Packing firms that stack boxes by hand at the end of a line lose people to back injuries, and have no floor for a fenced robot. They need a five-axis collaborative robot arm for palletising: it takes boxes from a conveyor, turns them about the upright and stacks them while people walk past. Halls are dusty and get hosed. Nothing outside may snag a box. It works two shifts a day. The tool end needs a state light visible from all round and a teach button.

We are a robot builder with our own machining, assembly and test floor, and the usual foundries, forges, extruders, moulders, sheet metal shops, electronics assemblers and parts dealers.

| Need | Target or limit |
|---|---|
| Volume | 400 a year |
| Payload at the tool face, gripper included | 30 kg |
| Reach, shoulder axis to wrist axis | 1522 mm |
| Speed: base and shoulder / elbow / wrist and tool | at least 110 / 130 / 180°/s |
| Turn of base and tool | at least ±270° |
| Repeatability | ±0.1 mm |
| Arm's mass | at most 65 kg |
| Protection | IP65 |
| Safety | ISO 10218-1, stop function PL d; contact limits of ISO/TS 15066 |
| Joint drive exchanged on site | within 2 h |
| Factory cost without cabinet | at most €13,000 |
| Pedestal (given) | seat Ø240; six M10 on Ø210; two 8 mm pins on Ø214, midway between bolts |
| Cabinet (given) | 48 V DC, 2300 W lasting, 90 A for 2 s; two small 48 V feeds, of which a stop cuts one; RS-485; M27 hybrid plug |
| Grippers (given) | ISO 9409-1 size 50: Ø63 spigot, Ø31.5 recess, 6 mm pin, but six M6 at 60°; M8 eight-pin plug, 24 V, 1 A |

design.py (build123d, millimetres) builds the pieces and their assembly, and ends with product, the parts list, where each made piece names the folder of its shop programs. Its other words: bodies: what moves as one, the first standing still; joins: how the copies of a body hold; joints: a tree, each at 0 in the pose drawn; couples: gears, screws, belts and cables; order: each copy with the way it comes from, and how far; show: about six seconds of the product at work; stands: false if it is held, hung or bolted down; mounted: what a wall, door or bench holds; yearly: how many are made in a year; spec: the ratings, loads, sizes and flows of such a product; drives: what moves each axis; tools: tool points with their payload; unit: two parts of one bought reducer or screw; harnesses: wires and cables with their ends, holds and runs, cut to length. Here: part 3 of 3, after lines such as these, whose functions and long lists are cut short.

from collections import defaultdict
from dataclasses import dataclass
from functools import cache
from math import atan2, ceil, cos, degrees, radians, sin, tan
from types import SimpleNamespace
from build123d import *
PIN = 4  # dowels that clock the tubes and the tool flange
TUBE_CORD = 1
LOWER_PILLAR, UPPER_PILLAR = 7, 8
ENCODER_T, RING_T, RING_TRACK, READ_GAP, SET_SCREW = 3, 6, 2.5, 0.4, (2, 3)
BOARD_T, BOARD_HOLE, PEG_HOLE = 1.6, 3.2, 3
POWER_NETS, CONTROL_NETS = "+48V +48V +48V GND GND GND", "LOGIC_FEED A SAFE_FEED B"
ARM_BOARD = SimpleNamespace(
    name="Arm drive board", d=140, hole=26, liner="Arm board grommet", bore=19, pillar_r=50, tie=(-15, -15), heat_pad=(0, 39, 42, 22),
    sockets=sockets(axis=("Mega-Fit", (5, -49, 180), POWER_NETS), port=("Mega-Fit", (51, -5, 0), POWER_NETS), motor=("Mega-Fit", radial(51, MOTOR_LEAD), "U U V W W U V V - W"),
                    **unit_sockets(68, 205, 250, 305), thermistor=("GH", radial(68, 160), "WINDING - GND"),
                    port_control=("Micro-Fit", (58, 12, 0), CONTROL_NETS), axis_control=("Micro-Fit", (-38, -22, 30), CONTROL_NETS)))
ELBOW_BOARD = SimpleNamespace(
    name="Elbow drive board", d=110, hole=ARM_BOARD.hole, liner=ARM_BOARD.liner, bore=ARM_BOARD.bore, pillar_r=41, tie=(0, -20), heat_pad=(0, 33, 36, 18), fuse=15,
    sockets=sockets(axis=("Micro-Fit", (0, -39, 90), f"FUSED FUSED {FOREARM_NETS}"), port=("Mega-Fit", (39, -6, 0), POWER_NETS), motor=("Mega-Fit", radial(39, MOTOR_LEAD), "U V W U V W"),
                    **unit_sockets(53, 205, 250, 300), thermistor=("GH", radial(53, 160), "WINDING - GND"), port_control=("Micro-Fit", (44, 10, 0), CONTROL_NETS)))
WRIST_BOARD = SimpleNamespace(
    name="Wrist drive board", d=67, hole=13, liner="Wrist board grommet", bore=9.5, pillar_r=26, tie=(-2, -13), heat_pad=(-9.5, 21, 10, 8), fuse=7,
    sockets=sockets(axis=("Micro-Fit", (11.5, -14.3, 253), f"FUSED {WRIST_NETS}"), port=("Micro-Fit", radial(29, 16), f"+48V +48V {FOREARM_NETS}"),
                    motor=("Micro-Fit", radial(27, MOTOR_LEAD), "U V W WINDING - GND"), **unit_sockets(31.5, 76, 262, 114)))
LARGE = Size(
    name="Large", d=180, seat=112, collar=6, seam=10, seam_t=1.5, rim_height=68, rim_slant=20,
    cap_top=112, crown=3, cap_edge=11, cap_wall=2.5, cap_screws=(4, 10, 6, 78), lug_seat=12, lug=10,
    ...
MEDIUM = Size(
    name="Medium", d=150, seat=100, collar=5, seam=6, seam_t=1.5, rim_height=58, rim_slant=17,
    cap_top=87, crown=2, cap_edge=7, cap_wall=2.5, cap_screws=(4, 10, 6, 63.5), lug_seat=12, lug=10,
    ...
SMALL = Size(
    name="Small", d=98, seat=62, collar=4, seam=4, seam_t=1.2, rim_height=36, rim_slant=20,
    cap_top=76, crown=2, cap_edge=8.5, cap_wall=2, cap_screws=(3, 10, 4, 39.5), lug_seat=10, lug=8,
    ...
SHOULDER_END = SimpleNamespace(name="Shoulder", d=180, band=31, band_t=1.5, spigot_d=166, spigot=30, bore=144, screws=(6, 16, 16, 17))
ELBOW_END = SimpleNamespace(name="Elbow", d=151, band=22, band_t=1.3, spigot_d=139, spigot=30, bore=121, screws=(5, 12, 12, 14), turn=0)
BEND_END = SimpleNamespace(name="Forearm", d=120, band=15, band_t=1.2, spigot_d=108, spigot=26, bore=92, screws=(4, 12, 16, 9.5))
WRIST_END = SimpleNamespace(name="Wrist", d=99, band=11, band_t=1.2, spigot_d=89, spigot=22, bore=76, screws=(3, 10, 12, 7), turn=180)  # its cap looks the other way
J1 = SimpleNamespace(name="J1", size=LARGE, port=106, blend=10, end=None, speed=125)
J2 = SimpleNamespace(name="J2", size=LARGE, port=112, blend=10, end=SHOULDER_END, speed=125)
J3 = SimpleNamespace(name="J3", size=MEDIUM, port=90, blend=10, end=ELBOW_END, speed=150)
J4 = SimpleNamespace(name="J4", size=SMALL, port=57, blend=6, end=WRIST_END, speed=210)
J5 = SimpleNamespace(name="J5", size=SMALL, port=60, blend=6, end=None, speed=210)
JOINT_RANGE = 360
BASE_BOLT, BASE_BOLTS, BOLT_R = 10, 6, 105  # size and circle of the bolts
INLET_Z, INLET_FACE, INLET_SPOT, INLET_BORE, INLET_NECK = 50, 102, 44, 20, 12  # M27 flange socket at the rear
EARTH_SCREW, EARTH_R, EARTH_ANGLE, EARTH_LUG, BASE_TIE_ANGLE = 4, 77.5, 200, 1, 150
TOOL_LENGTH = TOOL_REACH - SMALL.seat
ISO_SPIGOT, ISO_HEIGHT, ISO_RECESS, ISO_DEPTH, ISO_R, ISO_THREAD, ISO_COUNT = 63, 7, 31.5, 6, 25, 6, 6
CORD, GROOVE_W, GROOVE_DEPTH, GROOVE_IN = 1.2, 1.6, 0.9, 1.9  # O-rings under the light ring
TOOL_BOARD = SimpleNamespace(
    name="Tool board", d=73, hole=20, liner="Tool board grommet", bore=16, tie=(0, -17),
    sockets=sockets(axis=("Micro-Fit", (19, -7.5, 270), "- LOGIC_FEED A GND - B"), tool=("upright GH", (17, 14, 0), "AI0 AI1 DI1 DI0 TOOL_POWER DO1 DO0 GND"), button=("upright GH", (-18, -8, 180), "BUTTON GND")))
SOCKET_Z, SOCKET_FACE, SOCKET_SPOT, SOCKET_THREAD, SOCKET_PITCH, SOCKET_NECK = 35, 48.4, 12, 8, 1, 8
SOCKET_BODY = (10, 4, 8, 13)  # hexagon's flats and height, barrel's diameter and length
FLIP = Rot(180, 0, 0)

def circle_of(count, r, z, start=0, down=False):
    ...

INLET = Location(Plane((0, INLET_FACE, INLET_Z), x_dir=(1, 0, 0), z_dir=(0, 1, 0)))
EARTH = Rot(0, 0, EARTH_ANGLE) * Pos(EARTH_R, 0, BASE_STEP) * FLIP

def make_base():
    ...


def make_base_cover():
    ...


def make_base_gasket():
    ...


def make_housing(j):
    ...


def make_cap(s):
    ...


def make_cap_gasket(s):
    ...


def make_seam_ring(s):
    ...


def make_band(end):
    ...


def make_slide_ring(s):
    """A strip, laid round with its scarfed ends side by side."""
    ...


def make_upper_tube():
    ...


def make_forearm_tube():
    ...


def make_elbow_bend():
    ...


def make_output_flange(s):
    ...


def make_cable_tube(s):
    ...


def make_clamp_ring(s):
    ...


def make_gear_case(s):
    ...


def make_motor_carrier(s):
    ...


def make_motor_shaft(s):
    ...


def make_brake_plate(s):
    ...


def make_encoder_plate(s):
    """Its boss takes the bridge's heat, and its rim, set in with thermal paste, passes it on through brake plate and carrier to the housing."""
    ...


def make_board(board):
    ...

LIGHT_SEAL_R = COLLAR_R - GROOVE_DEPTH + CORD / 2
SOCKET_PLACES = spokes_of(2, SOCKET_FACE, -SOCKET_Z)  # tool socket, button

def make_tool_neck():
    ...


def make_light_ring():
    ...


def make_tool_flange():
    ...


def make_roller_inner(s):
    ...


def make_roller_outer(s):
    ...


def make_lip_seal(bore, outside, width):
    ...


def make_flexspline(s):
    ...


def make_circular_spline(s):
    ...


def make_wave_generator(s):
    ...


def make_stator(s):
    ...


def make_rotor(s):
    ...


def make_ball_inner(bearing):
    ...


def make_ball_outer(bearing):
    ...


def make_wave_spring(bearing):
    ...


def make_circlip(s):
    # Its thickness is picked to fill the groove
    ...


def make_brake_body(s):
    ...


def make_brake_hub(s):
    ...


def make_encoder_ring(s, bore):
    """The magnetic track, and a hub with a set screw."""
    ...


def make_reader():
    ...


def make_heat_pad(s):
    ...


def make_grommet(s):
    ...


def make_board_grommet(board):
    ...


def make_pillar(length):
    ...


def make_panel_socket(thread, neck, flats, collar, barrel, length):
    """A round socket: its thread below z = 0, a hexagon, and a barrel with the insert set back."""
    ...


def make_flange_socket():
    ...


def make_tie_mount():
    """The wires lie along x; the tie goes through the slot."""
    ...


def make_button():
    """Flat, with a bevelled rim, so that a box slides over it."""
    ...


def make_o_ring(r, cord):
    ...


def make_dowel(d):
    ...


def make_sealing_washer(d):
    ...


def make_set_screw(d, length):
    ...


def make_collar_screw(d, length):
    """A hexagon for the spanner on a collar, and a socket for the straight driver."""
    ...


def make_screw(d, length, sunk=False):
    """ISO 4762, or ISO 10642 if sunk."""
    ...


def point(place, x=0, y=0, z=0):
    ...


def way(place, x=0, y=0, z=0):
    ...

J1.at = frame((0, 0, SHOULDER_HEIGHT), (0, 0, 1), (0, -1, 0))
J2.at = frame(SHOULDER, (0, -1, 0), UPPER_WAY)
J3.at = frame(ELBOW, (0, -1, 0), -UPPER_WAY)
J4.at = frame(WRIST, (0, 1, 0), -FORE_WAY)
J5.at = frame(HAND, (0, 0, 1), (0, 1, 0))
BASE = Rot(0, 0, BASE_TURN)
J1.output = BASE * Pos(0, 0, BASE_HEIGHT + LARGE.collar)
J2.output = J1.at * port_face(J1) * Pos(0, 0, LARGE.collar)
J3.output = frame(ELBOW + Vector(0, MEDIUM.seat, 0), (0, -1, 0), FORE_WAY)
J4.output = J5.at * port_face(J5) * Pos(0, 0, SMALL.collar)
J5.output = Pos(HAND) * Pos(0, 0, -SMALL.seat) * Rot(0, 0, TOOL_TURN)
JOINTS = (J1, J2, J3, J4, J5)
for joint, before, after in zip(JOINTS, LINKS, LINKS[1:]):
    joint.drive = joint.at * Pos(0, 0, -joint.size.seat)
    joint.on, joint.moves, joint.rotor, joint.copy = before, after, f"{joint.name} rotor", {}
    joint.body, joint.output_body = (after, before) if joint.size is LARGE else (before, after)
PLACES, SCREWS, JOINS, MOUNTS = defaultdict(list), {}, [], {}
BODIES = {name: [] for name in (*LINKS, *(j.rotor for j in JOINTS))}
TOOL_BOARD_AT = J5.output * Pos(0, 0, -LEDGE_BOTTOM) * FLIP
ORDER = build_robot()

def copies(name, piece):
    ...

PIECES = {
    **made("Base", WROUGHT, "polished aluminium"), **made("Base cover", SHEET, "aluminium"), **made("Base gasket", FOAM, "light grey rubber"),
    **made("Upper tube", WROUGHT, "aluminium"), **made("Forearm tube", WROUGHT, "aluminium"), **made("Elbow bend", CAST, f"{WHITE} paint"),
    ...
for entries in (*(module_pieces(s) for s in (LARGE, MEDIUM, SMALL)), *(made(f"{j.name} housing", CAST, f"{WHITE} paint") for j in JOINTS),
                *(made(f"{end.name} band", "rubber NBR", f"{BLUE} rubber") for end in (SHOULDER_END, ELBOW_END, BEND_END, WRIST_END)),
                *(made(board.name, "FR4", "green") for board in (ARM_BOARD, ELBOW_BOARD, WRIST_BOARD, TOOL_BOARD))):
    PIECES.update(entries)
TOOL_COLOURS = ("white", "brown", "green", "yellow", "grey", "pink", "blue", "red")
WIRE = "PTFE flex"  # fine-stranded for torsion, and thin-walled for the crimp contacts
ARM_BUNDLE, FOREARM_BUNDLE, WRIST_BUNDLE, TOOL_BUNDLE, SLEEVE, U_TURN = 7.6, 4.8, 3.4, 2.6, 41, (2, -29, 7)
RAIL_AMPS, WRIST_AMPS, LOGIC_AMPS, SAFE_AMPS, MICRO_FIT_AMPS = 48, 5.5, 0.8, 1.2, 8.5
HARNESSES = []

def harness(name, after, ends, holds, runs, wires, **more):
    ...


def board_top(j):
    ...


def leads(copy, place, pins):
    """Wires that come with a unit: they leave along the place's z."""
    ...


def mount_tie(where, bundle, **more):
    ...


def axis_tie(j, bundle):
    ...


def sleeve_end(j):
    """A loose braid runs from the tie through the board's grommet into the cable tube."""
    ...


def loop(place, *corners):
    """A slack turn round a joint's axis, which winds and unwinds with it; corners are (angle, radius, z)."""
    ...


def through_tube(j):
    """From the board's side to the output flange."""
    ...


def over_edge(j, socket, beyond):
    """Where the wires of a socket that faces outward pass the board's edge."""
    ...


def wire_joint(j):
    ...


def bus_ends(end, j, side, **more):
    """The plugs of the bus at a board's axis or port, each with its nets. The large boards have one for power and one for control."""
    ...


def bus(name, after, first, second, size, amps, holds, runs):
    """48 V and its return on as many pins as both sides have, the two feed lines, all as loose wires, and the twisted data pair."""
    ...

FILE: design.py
def wire_arm():
    """Each tie is closed while its casting is still open; the free end is threaded through the next cable tube as that drive goes on."""
    from_inlet = loop(BASE, (105, 64, 54), (128, 68, 66))
    in_base = loop(BASE, (185, 70, 62), (225, 66, 46), (270, 64, 32), (315, 62, 22), (0, 58, 18), (45, 48, 18), (80, 26, 24), (90, 4, 50), (0, 0, 80))
    in_shoulder = loop(J2.output, (40, 46, -30), (85, 54, -28), (130, 56, -28), (175, 54, -28), (215, 46, -29), (240, 24, -30))
    in_bend = loop(J3.output, (0, 0, -40), (120, 12, -70), (110, 36, -84), (60, 42, -96), (10, 36, -104), (-25, 52, -88), (-20, 66, -56), (-4, 82, -38))
    earth = {"on": J1.copy["earth"], "by": f"ring M{EARTH_SCREW}", "at": point(BASE * EARTH), "out": way(BASE * EARTH, x=-0.4, y=1), "row": way(BASE * EARTH, z=1)}
    inlet = leads("Base socket-1", BASE * INLET * Pos(0, 0, -INLET_NECK) * FLIP, circle_of(7, 5, 0) + circle_of(4, 1.5, 0)), f"{POWER_NETS} PE {CONTROL_NETS}".split()

    def to_board(j):
        return [{"via": ["sleeve", SLEEVE, "top"], "cover": "braid"}, ["top", 45, point(board_top(j), -22, -36, 8), "b"], ["top", 19, "b_control"]]

    def from_port(j, end, tie, *lengths):
        return [[end + kind, length, over_edge(j, "port" + kind, 7), tie] for kind, length in zip(("", "_control"), lengths)]

    bus("Base", J1.copy["board screw"], {"a": inlet}, {**bus_ends("b", J1, "axis"), "pe": (earth, ["PE"])}, "AWG14", RAIL_AMPS,
        {"foot": mount_tie("base", ARM_BUNDLE + 0.6), "sleeve": sleeve_end(J1), "top": axis_tie(J1, ARM_BUNDLE)},
        [["a", 100, *from_inlet, "foot", 630, *in_base, *through_tube(J1)[:0:-1], "sleeve"], *to_board(J1), ["foot", 57, "pe"]])
    bus("Shoulder", J1.copy["board screw"], bus_ends("a", J1, "port"), bus_ends("b", J2, "axis"), "AWG14", RAIL_AMPS,
        {"port": mount_tie("J1", ARM_BUNDLE), "sleeve": sleeve_end(J2), "top": axis_tie(J2, ARM_BUNDLE)},
        [*from_port(J1, "a", "port", 66, 66), ["port", 480, *in_shoulder, *through_tube(J2)[:0:-1], "sleeve"], *to_board(J2)])
    bus("Upper arm", "Elbow band-1", bus_ends("a", J2, "port"), bus_ends("b", J3, "port"), "AWG14", 35,
        {"shoulder": mount_tie(SHOULDER_END.name, ARM_BUNDLE), "elbow": mount_tie(ELBOW_END.name, ARM_BUNDLE)},
        [*from_port(J2, "a", "shoulder", 70, 70), {"via": ["shoulder", 550, "elbow"], "cover": "braid"}, *(run[::-1] for run in from_port(J3, "b", "elbow", 60, 60))])
    bus("Forearm", "Wrist band-1", bus_ends("a", J3, "axis"), bus_ends("b", J4, "port"), "AWG18", 2 * WRIST_AMPS,
        {"top": axis_tie(J3, FOREARM_BUNDLE), "sleeve": sleeve_end(J3), "bend": mount_tie(BEND_END.name, FOREARM_BUNDLE), "wrist": mount_tie(WRIST_END.name, FOREARM_BUNDLE)},
        [["a", 12, "top"], {"via": ["top", SLEEVE, "sleeve"], "cover": "braid"}, ["sleeve", 400, *through_tube(J3)[1:], *in_bend, "bend"], {"via": ["bend", 625, "wrist"], "cover": "braid"}, ["wrist", 57, over_edge(J4, "port", 9), "b"]])


def wire_wrist():
    top, board, screwed, inlet = TOOL_BOARD_AT * Pos(0, 0, BOARD_T), "Tool board-1", J5.copy["tool board screw"], TOOL_BOARD.sockets["axis"]
    in_wrist = loop(J4.output, (240, 13, -19), (215, 26, -18), (175, 31, -17), (130, 32, -17), (85, 30, -17), (45, 22, -19))
    in_tool = loop(top, (0, 0, 8), (150, 6, 20), (140, 20, 24), (100, 28, 24), (55, 28, 24), (10, 22, 22), (-40, 8, 14))
    bus("Wrist", J5.copy["board screw"], bus_ends("a", J4, "axis", fitted_in_place=True), bus_ends("b", J5, "port"), "AWG20", WRIST_AMPS,
        {"top": axis_tie(J4, WRIST_BUNDLE), "port": mount_tie("J5", WRIST_BUNDLE)},
        [["a", 32, point(board_top(J4), *U_TURN), "top", 290, *through_tube(J4), *in_wrist, "port", 62, over_edge(J5, "port", 9), "b"]])
    bus("Tool", screwed, bus_ends("a", J5, "axis", fitted_in_place=True), {"b": ({"board": board, "ref": inlet.ref}, inlet.nets)}, "AWG24", LOGIC_AMPS,
        {"top": axis_tie(J5, TOOL_BUNDLE), "tool": mount_tie("tool board", TOOL_BUNDLE)},
        [["a", 32, point(board_top(J5), *U_TURN), "top", 290, *through_tube(J5), *in_tool, "tool", 35, point(top, 10, -28, 7), "b"]])
    for name, place, socket, colours in (("Tool socket", SOCKET_PLACES[0], "tool", TOOL_COLOURS), ("Teach button", SOCKET_PLACES[1], "button", ["white", "black"])):
        back, socket = J5.output * place * Pos(0, 0, -SOCKET_NECK) * FLIP, TOOL_BOARD.sockets[socket]
        harness(name, screwed, {"a": leads(f"{name}-1", back, circle_of(len(socket.nets), 1.6, 0)), "b": {"board": board, "ref": socket.ref, "fitted_in_place": True}}, {},
                [["a", 70, point(back, 5, -14, 20), point(back, 6, -8, 36), "b"]],
                [[net, f"a.{k + 1}", f"b.{k + 1}", f"AWG26 {WIRE} {colour}", 1 if net in ("TOOL_POWER", "GND") else 0.1] for k, (net, colour) in enumerate(zip(socket.nets, colours))])


for joint in JOINTS:
    wire_joint(joint)
wire_arm()
wire_wrist()


if __name__ == "__main__":
    assembly = Compound(children=[
        *copies("Base", make_base()),  # Base
        *copies("Base socket", make_flange_socket()),  # Base socket
        *copies("Tie mount", make_tie_mount()),  # Tie mount
        *copies("Lower pillar", make_pillar(LOWER_PILLAR)),  # Lower pillar
        *copies("Encoder reader", make_reader()),  # Encoder reader
        *copies("Upper pillar", make_pillar(UPPER_PILLAR)),  # Upper pillar
        *copies("Arm drive board", make_board(ARM_BOARD)),  # Arm drive board
        *copies("Elbow drive board", make_board(ELBOW_BOARD)),  # Elbow drive board
        *copies("Set screw", make_set_screw(*SET_SCREW)),  # Set screw
        *copies("Clocking dowel", make_dowel(PIN)),  # Clocking dowel
        *copies("Upper tube", make_upper_tube()),  # Upper tube
        *copies("Elbow bend", make_elbow_bend()),  # Elbow bend
        *copies("Forearm tube", make_forearm_tube()),  # Forearm tube
        *copies("Tool neck", make_tool_neck()),  # Tool neck
        *copies("O-ring", make_o_ring(LIGHT_SEAL_R, CORD)),  # O-ring
        *copies("Arm board grommet", make_board_grommet(ARM_BOARD)),  # Arm board grommet
        *copies("Wrist board grommet", make_board_grommet(WRIST_BOARD)),  # Wrist board grommet
        *copies("Tool board grommet", make_board_grommet(TOOL_BOARD)),  # Tool board grommet
        *copies("Light ring", make_light_ring()),  # Light ring
        *copies("Tool board", make_board(TOOL_BOARD)),  # Tool board
        *copies("Tool flange", make_tool_flange()),  # Tool flange
        *copies("Tool socket", make_panel_socket(SOCKET_THREAD, SOCKET_NECK, *SOCKET_BODY)),  # Tool socket
        *copies("Teach button", make_button()),  # Teach button
        *copies("Wrist drive board", make_board(WRIST_BOARD)),  # Wrist drive board
        *copies("Sealing washer M4", make_sealing_washer(4)),  # Sealing washer M4
        *copies("Sealing washer M3", make_sealing_washer(3)),  # Sealing washer M3
        *copies("Base gasket", make_base_gasket()),  # Base gasket
        *copies("Base cover", make_base_cover()),  # Base cover
        *copies("J1 housing", make_housing(J1)),  # J1 housing
        *copies("J2 housing", make_housing(J2)),  # J2 housing
        *copies("J3 housing", make_housing(J3)),  # J3 housing
        *copies("J4 housing", make_housing(J4)),  # J4 housing
        *copies("J5 housing", make_housing(J5)),  # J5 housing
        *copies("Shoulder band", make_band(SHOULDER_END)),  # Shoulder band
        *copies("Elbow band", make_band(ELBOW_END)),  # Elbow band
        *copies("Forearm band", make_band(BEND_END)),  # Forearm band
        *copies("Wrist band", make_band(WRIST_END)),  # Wrist band
        *copies("Large dowel", make_dowel(LARGE.dowel)),  # Large dowel
        *copies("Large roller bearing outer ring", make_roller_outer(LARGE)),  # Large roller bearing outer ring
        *copies("Large roller bearing inner ring", make_roller_inner(LARGE)),  # Large roller bearing inner ring
        *copies("Large output seal", make_lip_seal(LARGE.roller_d, *LARGE.lip_seal)),  # Large output seal
        *copies("Large flexspline", make_flexspline(LARGE)),  # Large flexspline
        *copies("Large clamp ring", make_clamp_ring(LARGE)),  # Large clamp ring
        *copies("Large gear case", make_gear_case(LARGE)),  # Large gear case
        *copies("Large circular spline", make_circular_spline(LARGE)),  # Large circular spline
        *copies("Large motor shaft", make_motor_shaft(LARGE)),  # Large motor shaft
        *copies("Large rotor", make_rotor(LARGE)),  # Large rotor
        *copies("Large rear bearing inner ring", make_ball_inner(LARGE.bearing)),  # Large rear bearing inner ring
        *copies("Large rear bearing outer ring", make_ball_outer(LARGE.bearing)),  # Large rear bearing outer ring
        *copies("Large motor carrier", make_motor_carrier(LARGE)),  # Large motor carrier
        *copies("Large stator", make_stator(LARGE)),  # Large stator
        *copies("Large front bearing inner ring", make_ball_inner(LARGE.bearing)),  # Large front bearing inner ring
        *copies("Large front bearing outer ring", make_ball_outer(LARGE.bearing)),  # Large front bearing outer ring
        *copies("Large tube bearing inner ring", make_ball_inner(LARGE.tube_bearing)),  # Large tube bearing inner ring
        *copies("Large tube bearing outer ring", make_ball_outer(LARGE.tube_bearing)),  # Large tube bearing outer ring
        *copies("Large circlip", make_circlip(LARGE)),  # Large circlip
        *copies("Large thermal pad", make_heat_pad(LARGE)),  # Large thermal pad
        *copies("Large wave spring", make_wave_spring(LARGE.bearing)),  # Large wave spring
        *copies("Large brake plate", make_brake_plate(LARGE)),  # Large brake plate
        *copies("Large shaft seal", make_lip_seal(LARGE.bearing[1], LARGE.seal_d, LARGE.seal)),  # Large shaft seal
        *copies("Large wave generator", make_wave_generator(LARGE)),  # Large wave generator
        *copies("Large brake", make_brake_body(LARGE)),  # Large brake
        *copies("Large brake hub", make_brake_hub(LARGE)),  # Large brake hub
        *copies("Large motor encoder ring", make_encoder_ring(LARGE, LARGE.ring_bore)),  # Large motor encoder ring
        *copies("Large encoder plate", make_encoder_plate(LARGE)),  # Large encoder plate
        *copies("Large output flange", make_output_flange(LARGE)),  # Large output flange
        *copies("Large cable tube", make_cable_tube(LARGE)),  # Large cable tube
        *copies("Large grommet", make_grommet(LARGE)),  # Large grommet
        *copies("Large output encoder ring", make_encoder_ring(LARGE, LARGE.tube_d - 1)),  # Large output encoder ring
        *copies("Large seam ring", make_seam_ring(LARGE)),  # Large seam ring
        *copies("Large collar screw", make_collar_screw(*LARGE.port_screws[:2])),  # Large collar screw
        *copies("Large gear O-ring", make_o_ring(LARGE.gear_seal_r, LARGE.cord)),  # Large gear O-ring
        *copies("Large hub O-ring", make_o_ring(LARGE.hub_seal_r, LARGE.cord)),  # Large hub O-ring
        *copies("Large tube O-ring", make_o_ring(LARGE.tube_root_r + TUBE_CORD / 2, TUBE_CORD)),  # Large tube O-ring
        *copies("Large slide ring", make_slide_ring(LARGE)),  # Large slide ring
        *copies("Large cap", make_cap(LARGE)),  # Large cap
        *copies("Large cap gasket", make_cap_gasket(LARGE)),  # Large cap gasket
        *copies("Medium dowel", make_dowel(MEDIUM.dowel)),  # Medium dowel
        *copies("Medium roller bearing outer ring", make_roller_outer(MEDIUM)),  # Medium roller bearing outer ring
        *copies("Medium roller bearing inner ring", make_roller_inner(MEDIUM)),  # Medium roller bearing inner ring
        *copies("Medium output seal", make_lip_seal(MEDIUM.roller_d, *MEDIUM.lip_seal)),  # Medium output seal
        *copies("Medium flexspline", make_flexspline(MEDIUM)),  # Medium flexspline
        *copies("Medium clamp ring", make_clamp_ring(MEDIUM)),  # Medium clamp ring
        *copies("Medium gear case", make_gear_case(MEDIUM)),  # Medium gear case
        *copies("Medium circular spline", make_circular_spline(MEDIUM)),  # Medium circular spline
        *copies("Medium motor shaft", make_motor_shaft(MEDIUM)),  # Medium motor shaft
        *copies("Medium rotor", make_rotor(MEDIUM)),  # Medium rotor
        *copies("Medium rear bearing inner ring", make_ball_inner(MEDIUM.bearing)),  # Medium rear bearing inner ring
        *copies("Medium rear bearing outer ring", make_ball_outer(MEDIUM.bearing)),  # Medium rear bearing outer ring
        *copies("Medium motor carrier", make_motor_carrier(MEDIUM)),  # Medium motor carrier
        *copies("Medium stator", make_stator(MEDIUM)),  # Medium stator
        *copies("Medium front bearing inner ring", make_ball_inner(MEDIUM.bearing)),  # Medium front bearing inner ring
        *copies("Medium front bearing outer ring", make_ball_outer(MEDIUM.bearing)),  # Medium front bearing outer ring
        *copies("Medium tube bearing inner ring", make_ball_inner(MEDIUM.tube_bearing)),  # Medium tube bearing inner ring
        *copies("Medium tube bearing outer ring", make_ball_outer(MEDIUM.tube_bearing)),  # Medium tube bearing outer ring
        *copies("Medium circlip", make_circlip(MEDIUM)),  # Medium circlip
        *copies("Medium thermal pad", make_heat_pad(MEDIUM)),  # Medium thermal pad
        *copies("Medium wave spring", make_wave_spring(MEDIUM.bearing)),  # Medium wave spring
        *copies("Medium brake plate", make_brake_plate(MEDIUM)),  # Medium brake plate
        *copies("Medium shaft seal", make_lip_seal(MEDIUM.bearing[1], MEDIUM.seal_d, MEDIUM.seal)),  # Medium shaft seal
        *copies("Medium wave generator", make_wave_generator(MEDIUM)),  # Medium wave generator
        *copies("Medium brake", make_brake_body(MEDIUM)),  # Medium brake
        *copies("Medium brake hub", make_brake_hub(MEDIUM)),  # Medium brake hub
        *copies("Medium motor encoder ring", make_encoder_ring(MEDIUM, MEDIUM.ring_bore)),  # Medium motor encoder ring
        *copies("Medium encoder plate", make_encoder_plate(MEDIUM)),  # Medium encoder plate
        *copies("Medium output flange", make_output_flange(MEDIUM)),  # Medium output flange
        *copies("Medium cable tube", make_cable_tube(MEDIUM)),  # Medium cable tube
        *copies("Medium grommet", make_grommet(MEDIUM)),  # Medium grommet
        *copies("Medium output encoder ring", make_encoder_ring(MEDIUM, MEDIUM.tube_d - 1)),  # Medium output encoder ring
        *copies("Medium seam ring", make_seam_ring(MEDIUM)),  # Medium seam ring
        *copies("Medium collar screw", make_collar_screw(*MEDIUM.port_screws[:2])),  # Medium collar screw
        *copies("Medium gear O-ring", make_o_ring(MEDIUM.gear_seal_r, MEDIUM.cord)),  # Medium gear O-ring
        *copies("Medium hub O-ring", make_o_ring(MEDIUM.hub_seal_r, MEDIUM.cord)),  # Medium hub O-ring
        *copies("Medium tube O-ring", make_o_ring(MEDIUM.tube_root_r + TUBE_CORD / 2, TUBE_CORD)),  # Medium tube O-ring
        *copies("Medium slide ring", make_slide_ring(MEDIUM)),  # Medium slide ring
        *copies("Medium cap", make_cap(MEDIUM)),  # Medium cap
        *copies("Medium cap gasket", make_cap_gasket(MEDIUM)),  # Medium cap gasket
        *copies("Small dowel", make_dowel(SMALL.dowel)),  # Small dowel
        *copies("Small roller bearing outer ring", make_roller_outer(SMALL)),  # Small roller bearing outer ring
        *copies("Small roller bearing inner ring", make_roller_inner(SMALL)),  # Small roller bearing inner ring
        *copies("Small output seal", make_lip_seal(SMALL.roller_d, *SMALL.lip_seal)),  # Small output seal
        *copies("Small flexspline", make_flexspline(SMALL)),  # Small flexspline
        *copies("Small clamp ring", make_clamp_ring(SMALL)),  # Small clamp ring
        *copies("Small gear case", make_gear_case(SMALL)),  # Small gear case
        *copies("Small circular spline", make_circular_spline(SMALL)),  # Small circular spline
        *copies("Small motor shaft", make_motor_shaft(SMALL)),  # Small motor shaft
        *copies("Small rotor", make_rotor(SMALL)),  # Small rotor
        *copies("Small rear bearing inner ring", make_ball_inner(SMALL.bearing)),  # Small rear bearing inner ring
        *copies("Small rear bearing outer ring", make_ball_outer(SMALL.bearing)),  # Small rear bearing outer ring
        *copies("Small motor carrier", make_motor_carrier(SMALL)),  # Small motor carrier
        *copies("Small stator", make_stator(SMALL)),  # Small stator
        *copies("Small front bearing inner ring", make_ball_inner(SMALL.bearing)),  # Small front bearing inner ring
        *copies("Small front bearing outer ring", make_ball_outer(SMALL.bearing)),  # Small front bearing outer ring
        *copies("Small tube bearing inner ring", make_ball_inner(SMALL.tube_bearing)),  # Small tube bearing inner ring
        *copies("Small tube bearing outer ring", make_ball_outer(SMALL.tube_bearing)),  # Small tube bearing outer ring
        *copies("Small circlip", make_circlip(SMALL)),  # Small circlip
        *copies("Small thermal pad", make_heat_pad(SMALL)),  # Small thermal pad
        *copies("Small wave spring", make_wave_spring(SMALL.bearing)),  # Small wave spring
        *copies("Small brake plate", make_brake_plate(SMALL)),  # Small brake plate
        *copies("Small shaft seal", make_lip_seal(SMALL.bearing[1], SMALL.seal_d, SMALL.seal)),  # Small shaft seal
        *copies("Small wave generator", make_wave_generator(SMALL)),  # Small wave generator
        *copies("Small brake", make_brake_body(SMALL)),  # Small brake
        *copies("Small brake hub", make_brake_hub(SMALL)),  # Small brake hub
        *copies("Small motor encoder ring", make_encoder_ring(SMALL, SMALL.ring_bore)),  # Small motor encoder ring
        *copies("Small encoder plate", make_encoder_plate(SMALL)),  # Small encoder plate
        *copies("Small output flange", make_output_flange(SMALL)),  # Small output flange
        *copies("Small cable tube", make_cable_tube(SMALL)),  # Small cable tube
        *copies("Small grommet", make_grommet(SMALL)),  # Small grommet
        *copies("Small output encoder ring", make_encoder_ring(SMALL, SMALL.tube_d - 1)),  # Small output encoder ring
        *copies("Small seam ring", make_seam_ring(SMALL)),  # Small seam ring
        *copies("Small collar screw", make_collar_screw(*SMALL.port_screws[:2])),  # Small collar screw
        *copies("Small gear O-ring", make_o_ring(SMALL.gear_seal_r, SMALL.cord)),  # Small gear O-ring
        *copies("Small hub O-ring", make_o_ring(SMALL.hub_seal_r, SMALL.cord)),  # Small hub O-ring
        *copies("Small tube O-ring", make_o_ring(SMALL.tube_root_r + TUBE_CORD / 2, TUBE_CORD)),  # Small tube O-ring
        *copies("Small slide ring", make_slide_ring(SMALL)),  # Small slide ring
        *copies("Small cap", make_cap(SMALL)),  # Small cap
        *copies("Small cap gasket", make_cap_gasket(SMALL)),  # Small cap gasket
        *copies("Screw M2x5", make_screw(2, 5)),  # Screw M2x5
        *copies("Screw M2.5x5", make_screw(2.5, 5)),  # Screw M2.5x5
        *copies("Screw M3x6", make_screw(3, 6)),  # Screw M3x6
        *copies("Screw M3x10", make_screw(3, 10)),  # Screw M3x10
        *copies("Screw M3x12", make_screw(3, 12)),  # Screw M3x12
        *copies("Screw M3x20", make_screw(3, 20)),  # Screw M3x20
        *copies("Screw M3x45", make_screw(3, 45)),  # Screw M3x45
        *copies("Screw M4x8", make_screw(4, 8)),  # Screw M4x8
        *copies("Screw M4x10", make_screw(4, 10)),  # Screw M4x10
        *copies("Screw M4x12", make_screw(4, 12)),  # Screw M4x12
        *copies("Screw M4x16", make_screw(4, 16)),  # Screw M4x16
        *copies("Screw M4x20", make_screw(4, 20)),  # Screw M4x20
        *copies("Screw M4x25", make_screw(4, 25)),  # Screw M4x25
        *copies("Screw M4x65", make_screw(4, 65)),  # Screw M4x65
        *copies("Screw M5x12", make_screw(5, 12)),  # Screw M5x12
        *copies("Screw M5x16", make_screw(5, 16)),  # Screw M5x16
        *copies("Screw M5x75", make_screw(5, 75)),  # Screw M5x75
        *copies("Screw M6x25", make_screw(6, 25)),  # Screw M6x25
        *copies("Screw M8x18", make_screw(8, 18)),  # Screw M8x18
        *copies("Screw M8x25", make_screw(8, 25)),  # Screw M8x25
        *copies("Screw M10x20", make_screw(10, 20)),  # Screw M10x20
        *copies("Screw M12x25", make_screw(12, 25)),  # Screw M12x25
        *copies("Countersunk screw M3x8", make_screw(3, 8, sunk=True)),  # Countersunk screw M3x8
        *copies("Countersunk screw M3x10", make_screw(3, 10, sunk=True)),  # Countersunk screw M3x10
        *copies("Countersunk screw M4x12", make_screw(4, 12, sunk=True)),  # Countersunk screw M4x12
        *copies("Countersunk screw M5x12", make_screw(5, 12, sunk=True)),  # Countersunk screw M5x12
        *copies("Countersunk screw M6x16", make_screw(6, 16, sunk=True)),  # Countersunk screw M6x16
    ])


def stack_pose(turn, shoulder, elbow, tool):
    """J4 follows shoulder and elbow, so that the tool stays upright."""
    return {"J1": turn, "J2": shoulder, "J3": elbow, "J4": shoulder + elbow, "J5": tool}


product = {
    "name": "Five-axis collaborative robot arm, 1522 mm reach",
    "yearly": 400,
    "pieces": PIECES,
    "bodies": BODIES,
    "joins": JOINS,
    "joints": [*({"name": j.name, "type": "hinge", "on": j.on, "moves": j.moves, "at": point(j.drive, z=j.size.z_cup / 2), "axis": way(j.at, z=1), "range": [-JOINT_RANGE, JOINT_RANGE]} for j in JOINTS),
               *({"name": j.rotor, "type": "hinge", "on": j.body, "moves": j.rotor, "at": point(j.drive, z=j.size.z_floor), "axis": way(j.at, z=1)} for j in JOINTS)],
    "couples": [{"follows": j.rotor, "drive": j.name, "ratio": j.size.ratio * (1 if j.body == j.moves else -1), "between": [j.copy["wave"], j.copy["cup"]], "unit": True} for j in JOINTS],
    # Rated and peak are each the lesser of what the motor gives through the gear and of the gear's own limit.
    # Stretched out level with the full load, J2 bears 663 of its rated 720 N m and J3 316 of 348, and J1's roller bearing has a static safety of 3.6.
    "drives": [{"joint": j.name, "by": [j.copy["stator"], j.copy["rotor"]], "rated": j.size.rated, "peak": j.size.peak, "speed": j.speed, "brake": True} for j in JOINTS],
    "tools": [{"on": "Tool flange-1", "at": point(J5.output, z=-TOOL_LENGTH), "payload_kg": 30}],
    "harnesses": HARNESSES,
    "order": ORDER,
    "show": [{"move": stack_pose(-20, 50, 5, -180), "seconds": 1.3}, {"move": stack_pose(-20, 68, 15, -180), "seconds": 0.7}, {"light": True, "seconds": 0.3},
             {"move": stack_pose(-20, 50, 5, -180), "seconds": 0.6}, {"move": stack_pose(150, 62, -30, 180), "seconds": 2},
             {"move": stack_pose(150, 85, -20, 180), "seconds": 0.7}, {"move": stack_pose(0, 0, 0, 0), "seconds": 1.5}],
    "stands": False,
    "mounted": ["Base-1"],
    "spec": {"grams": 58000, "volts": 48, "watts": 2300, "ip": 65, "mates": [["Tool flange-1", f"PCD {2 * ISO_R}"], ["Base-1", f"PCD {2 * BOLT_R}"]]},
}
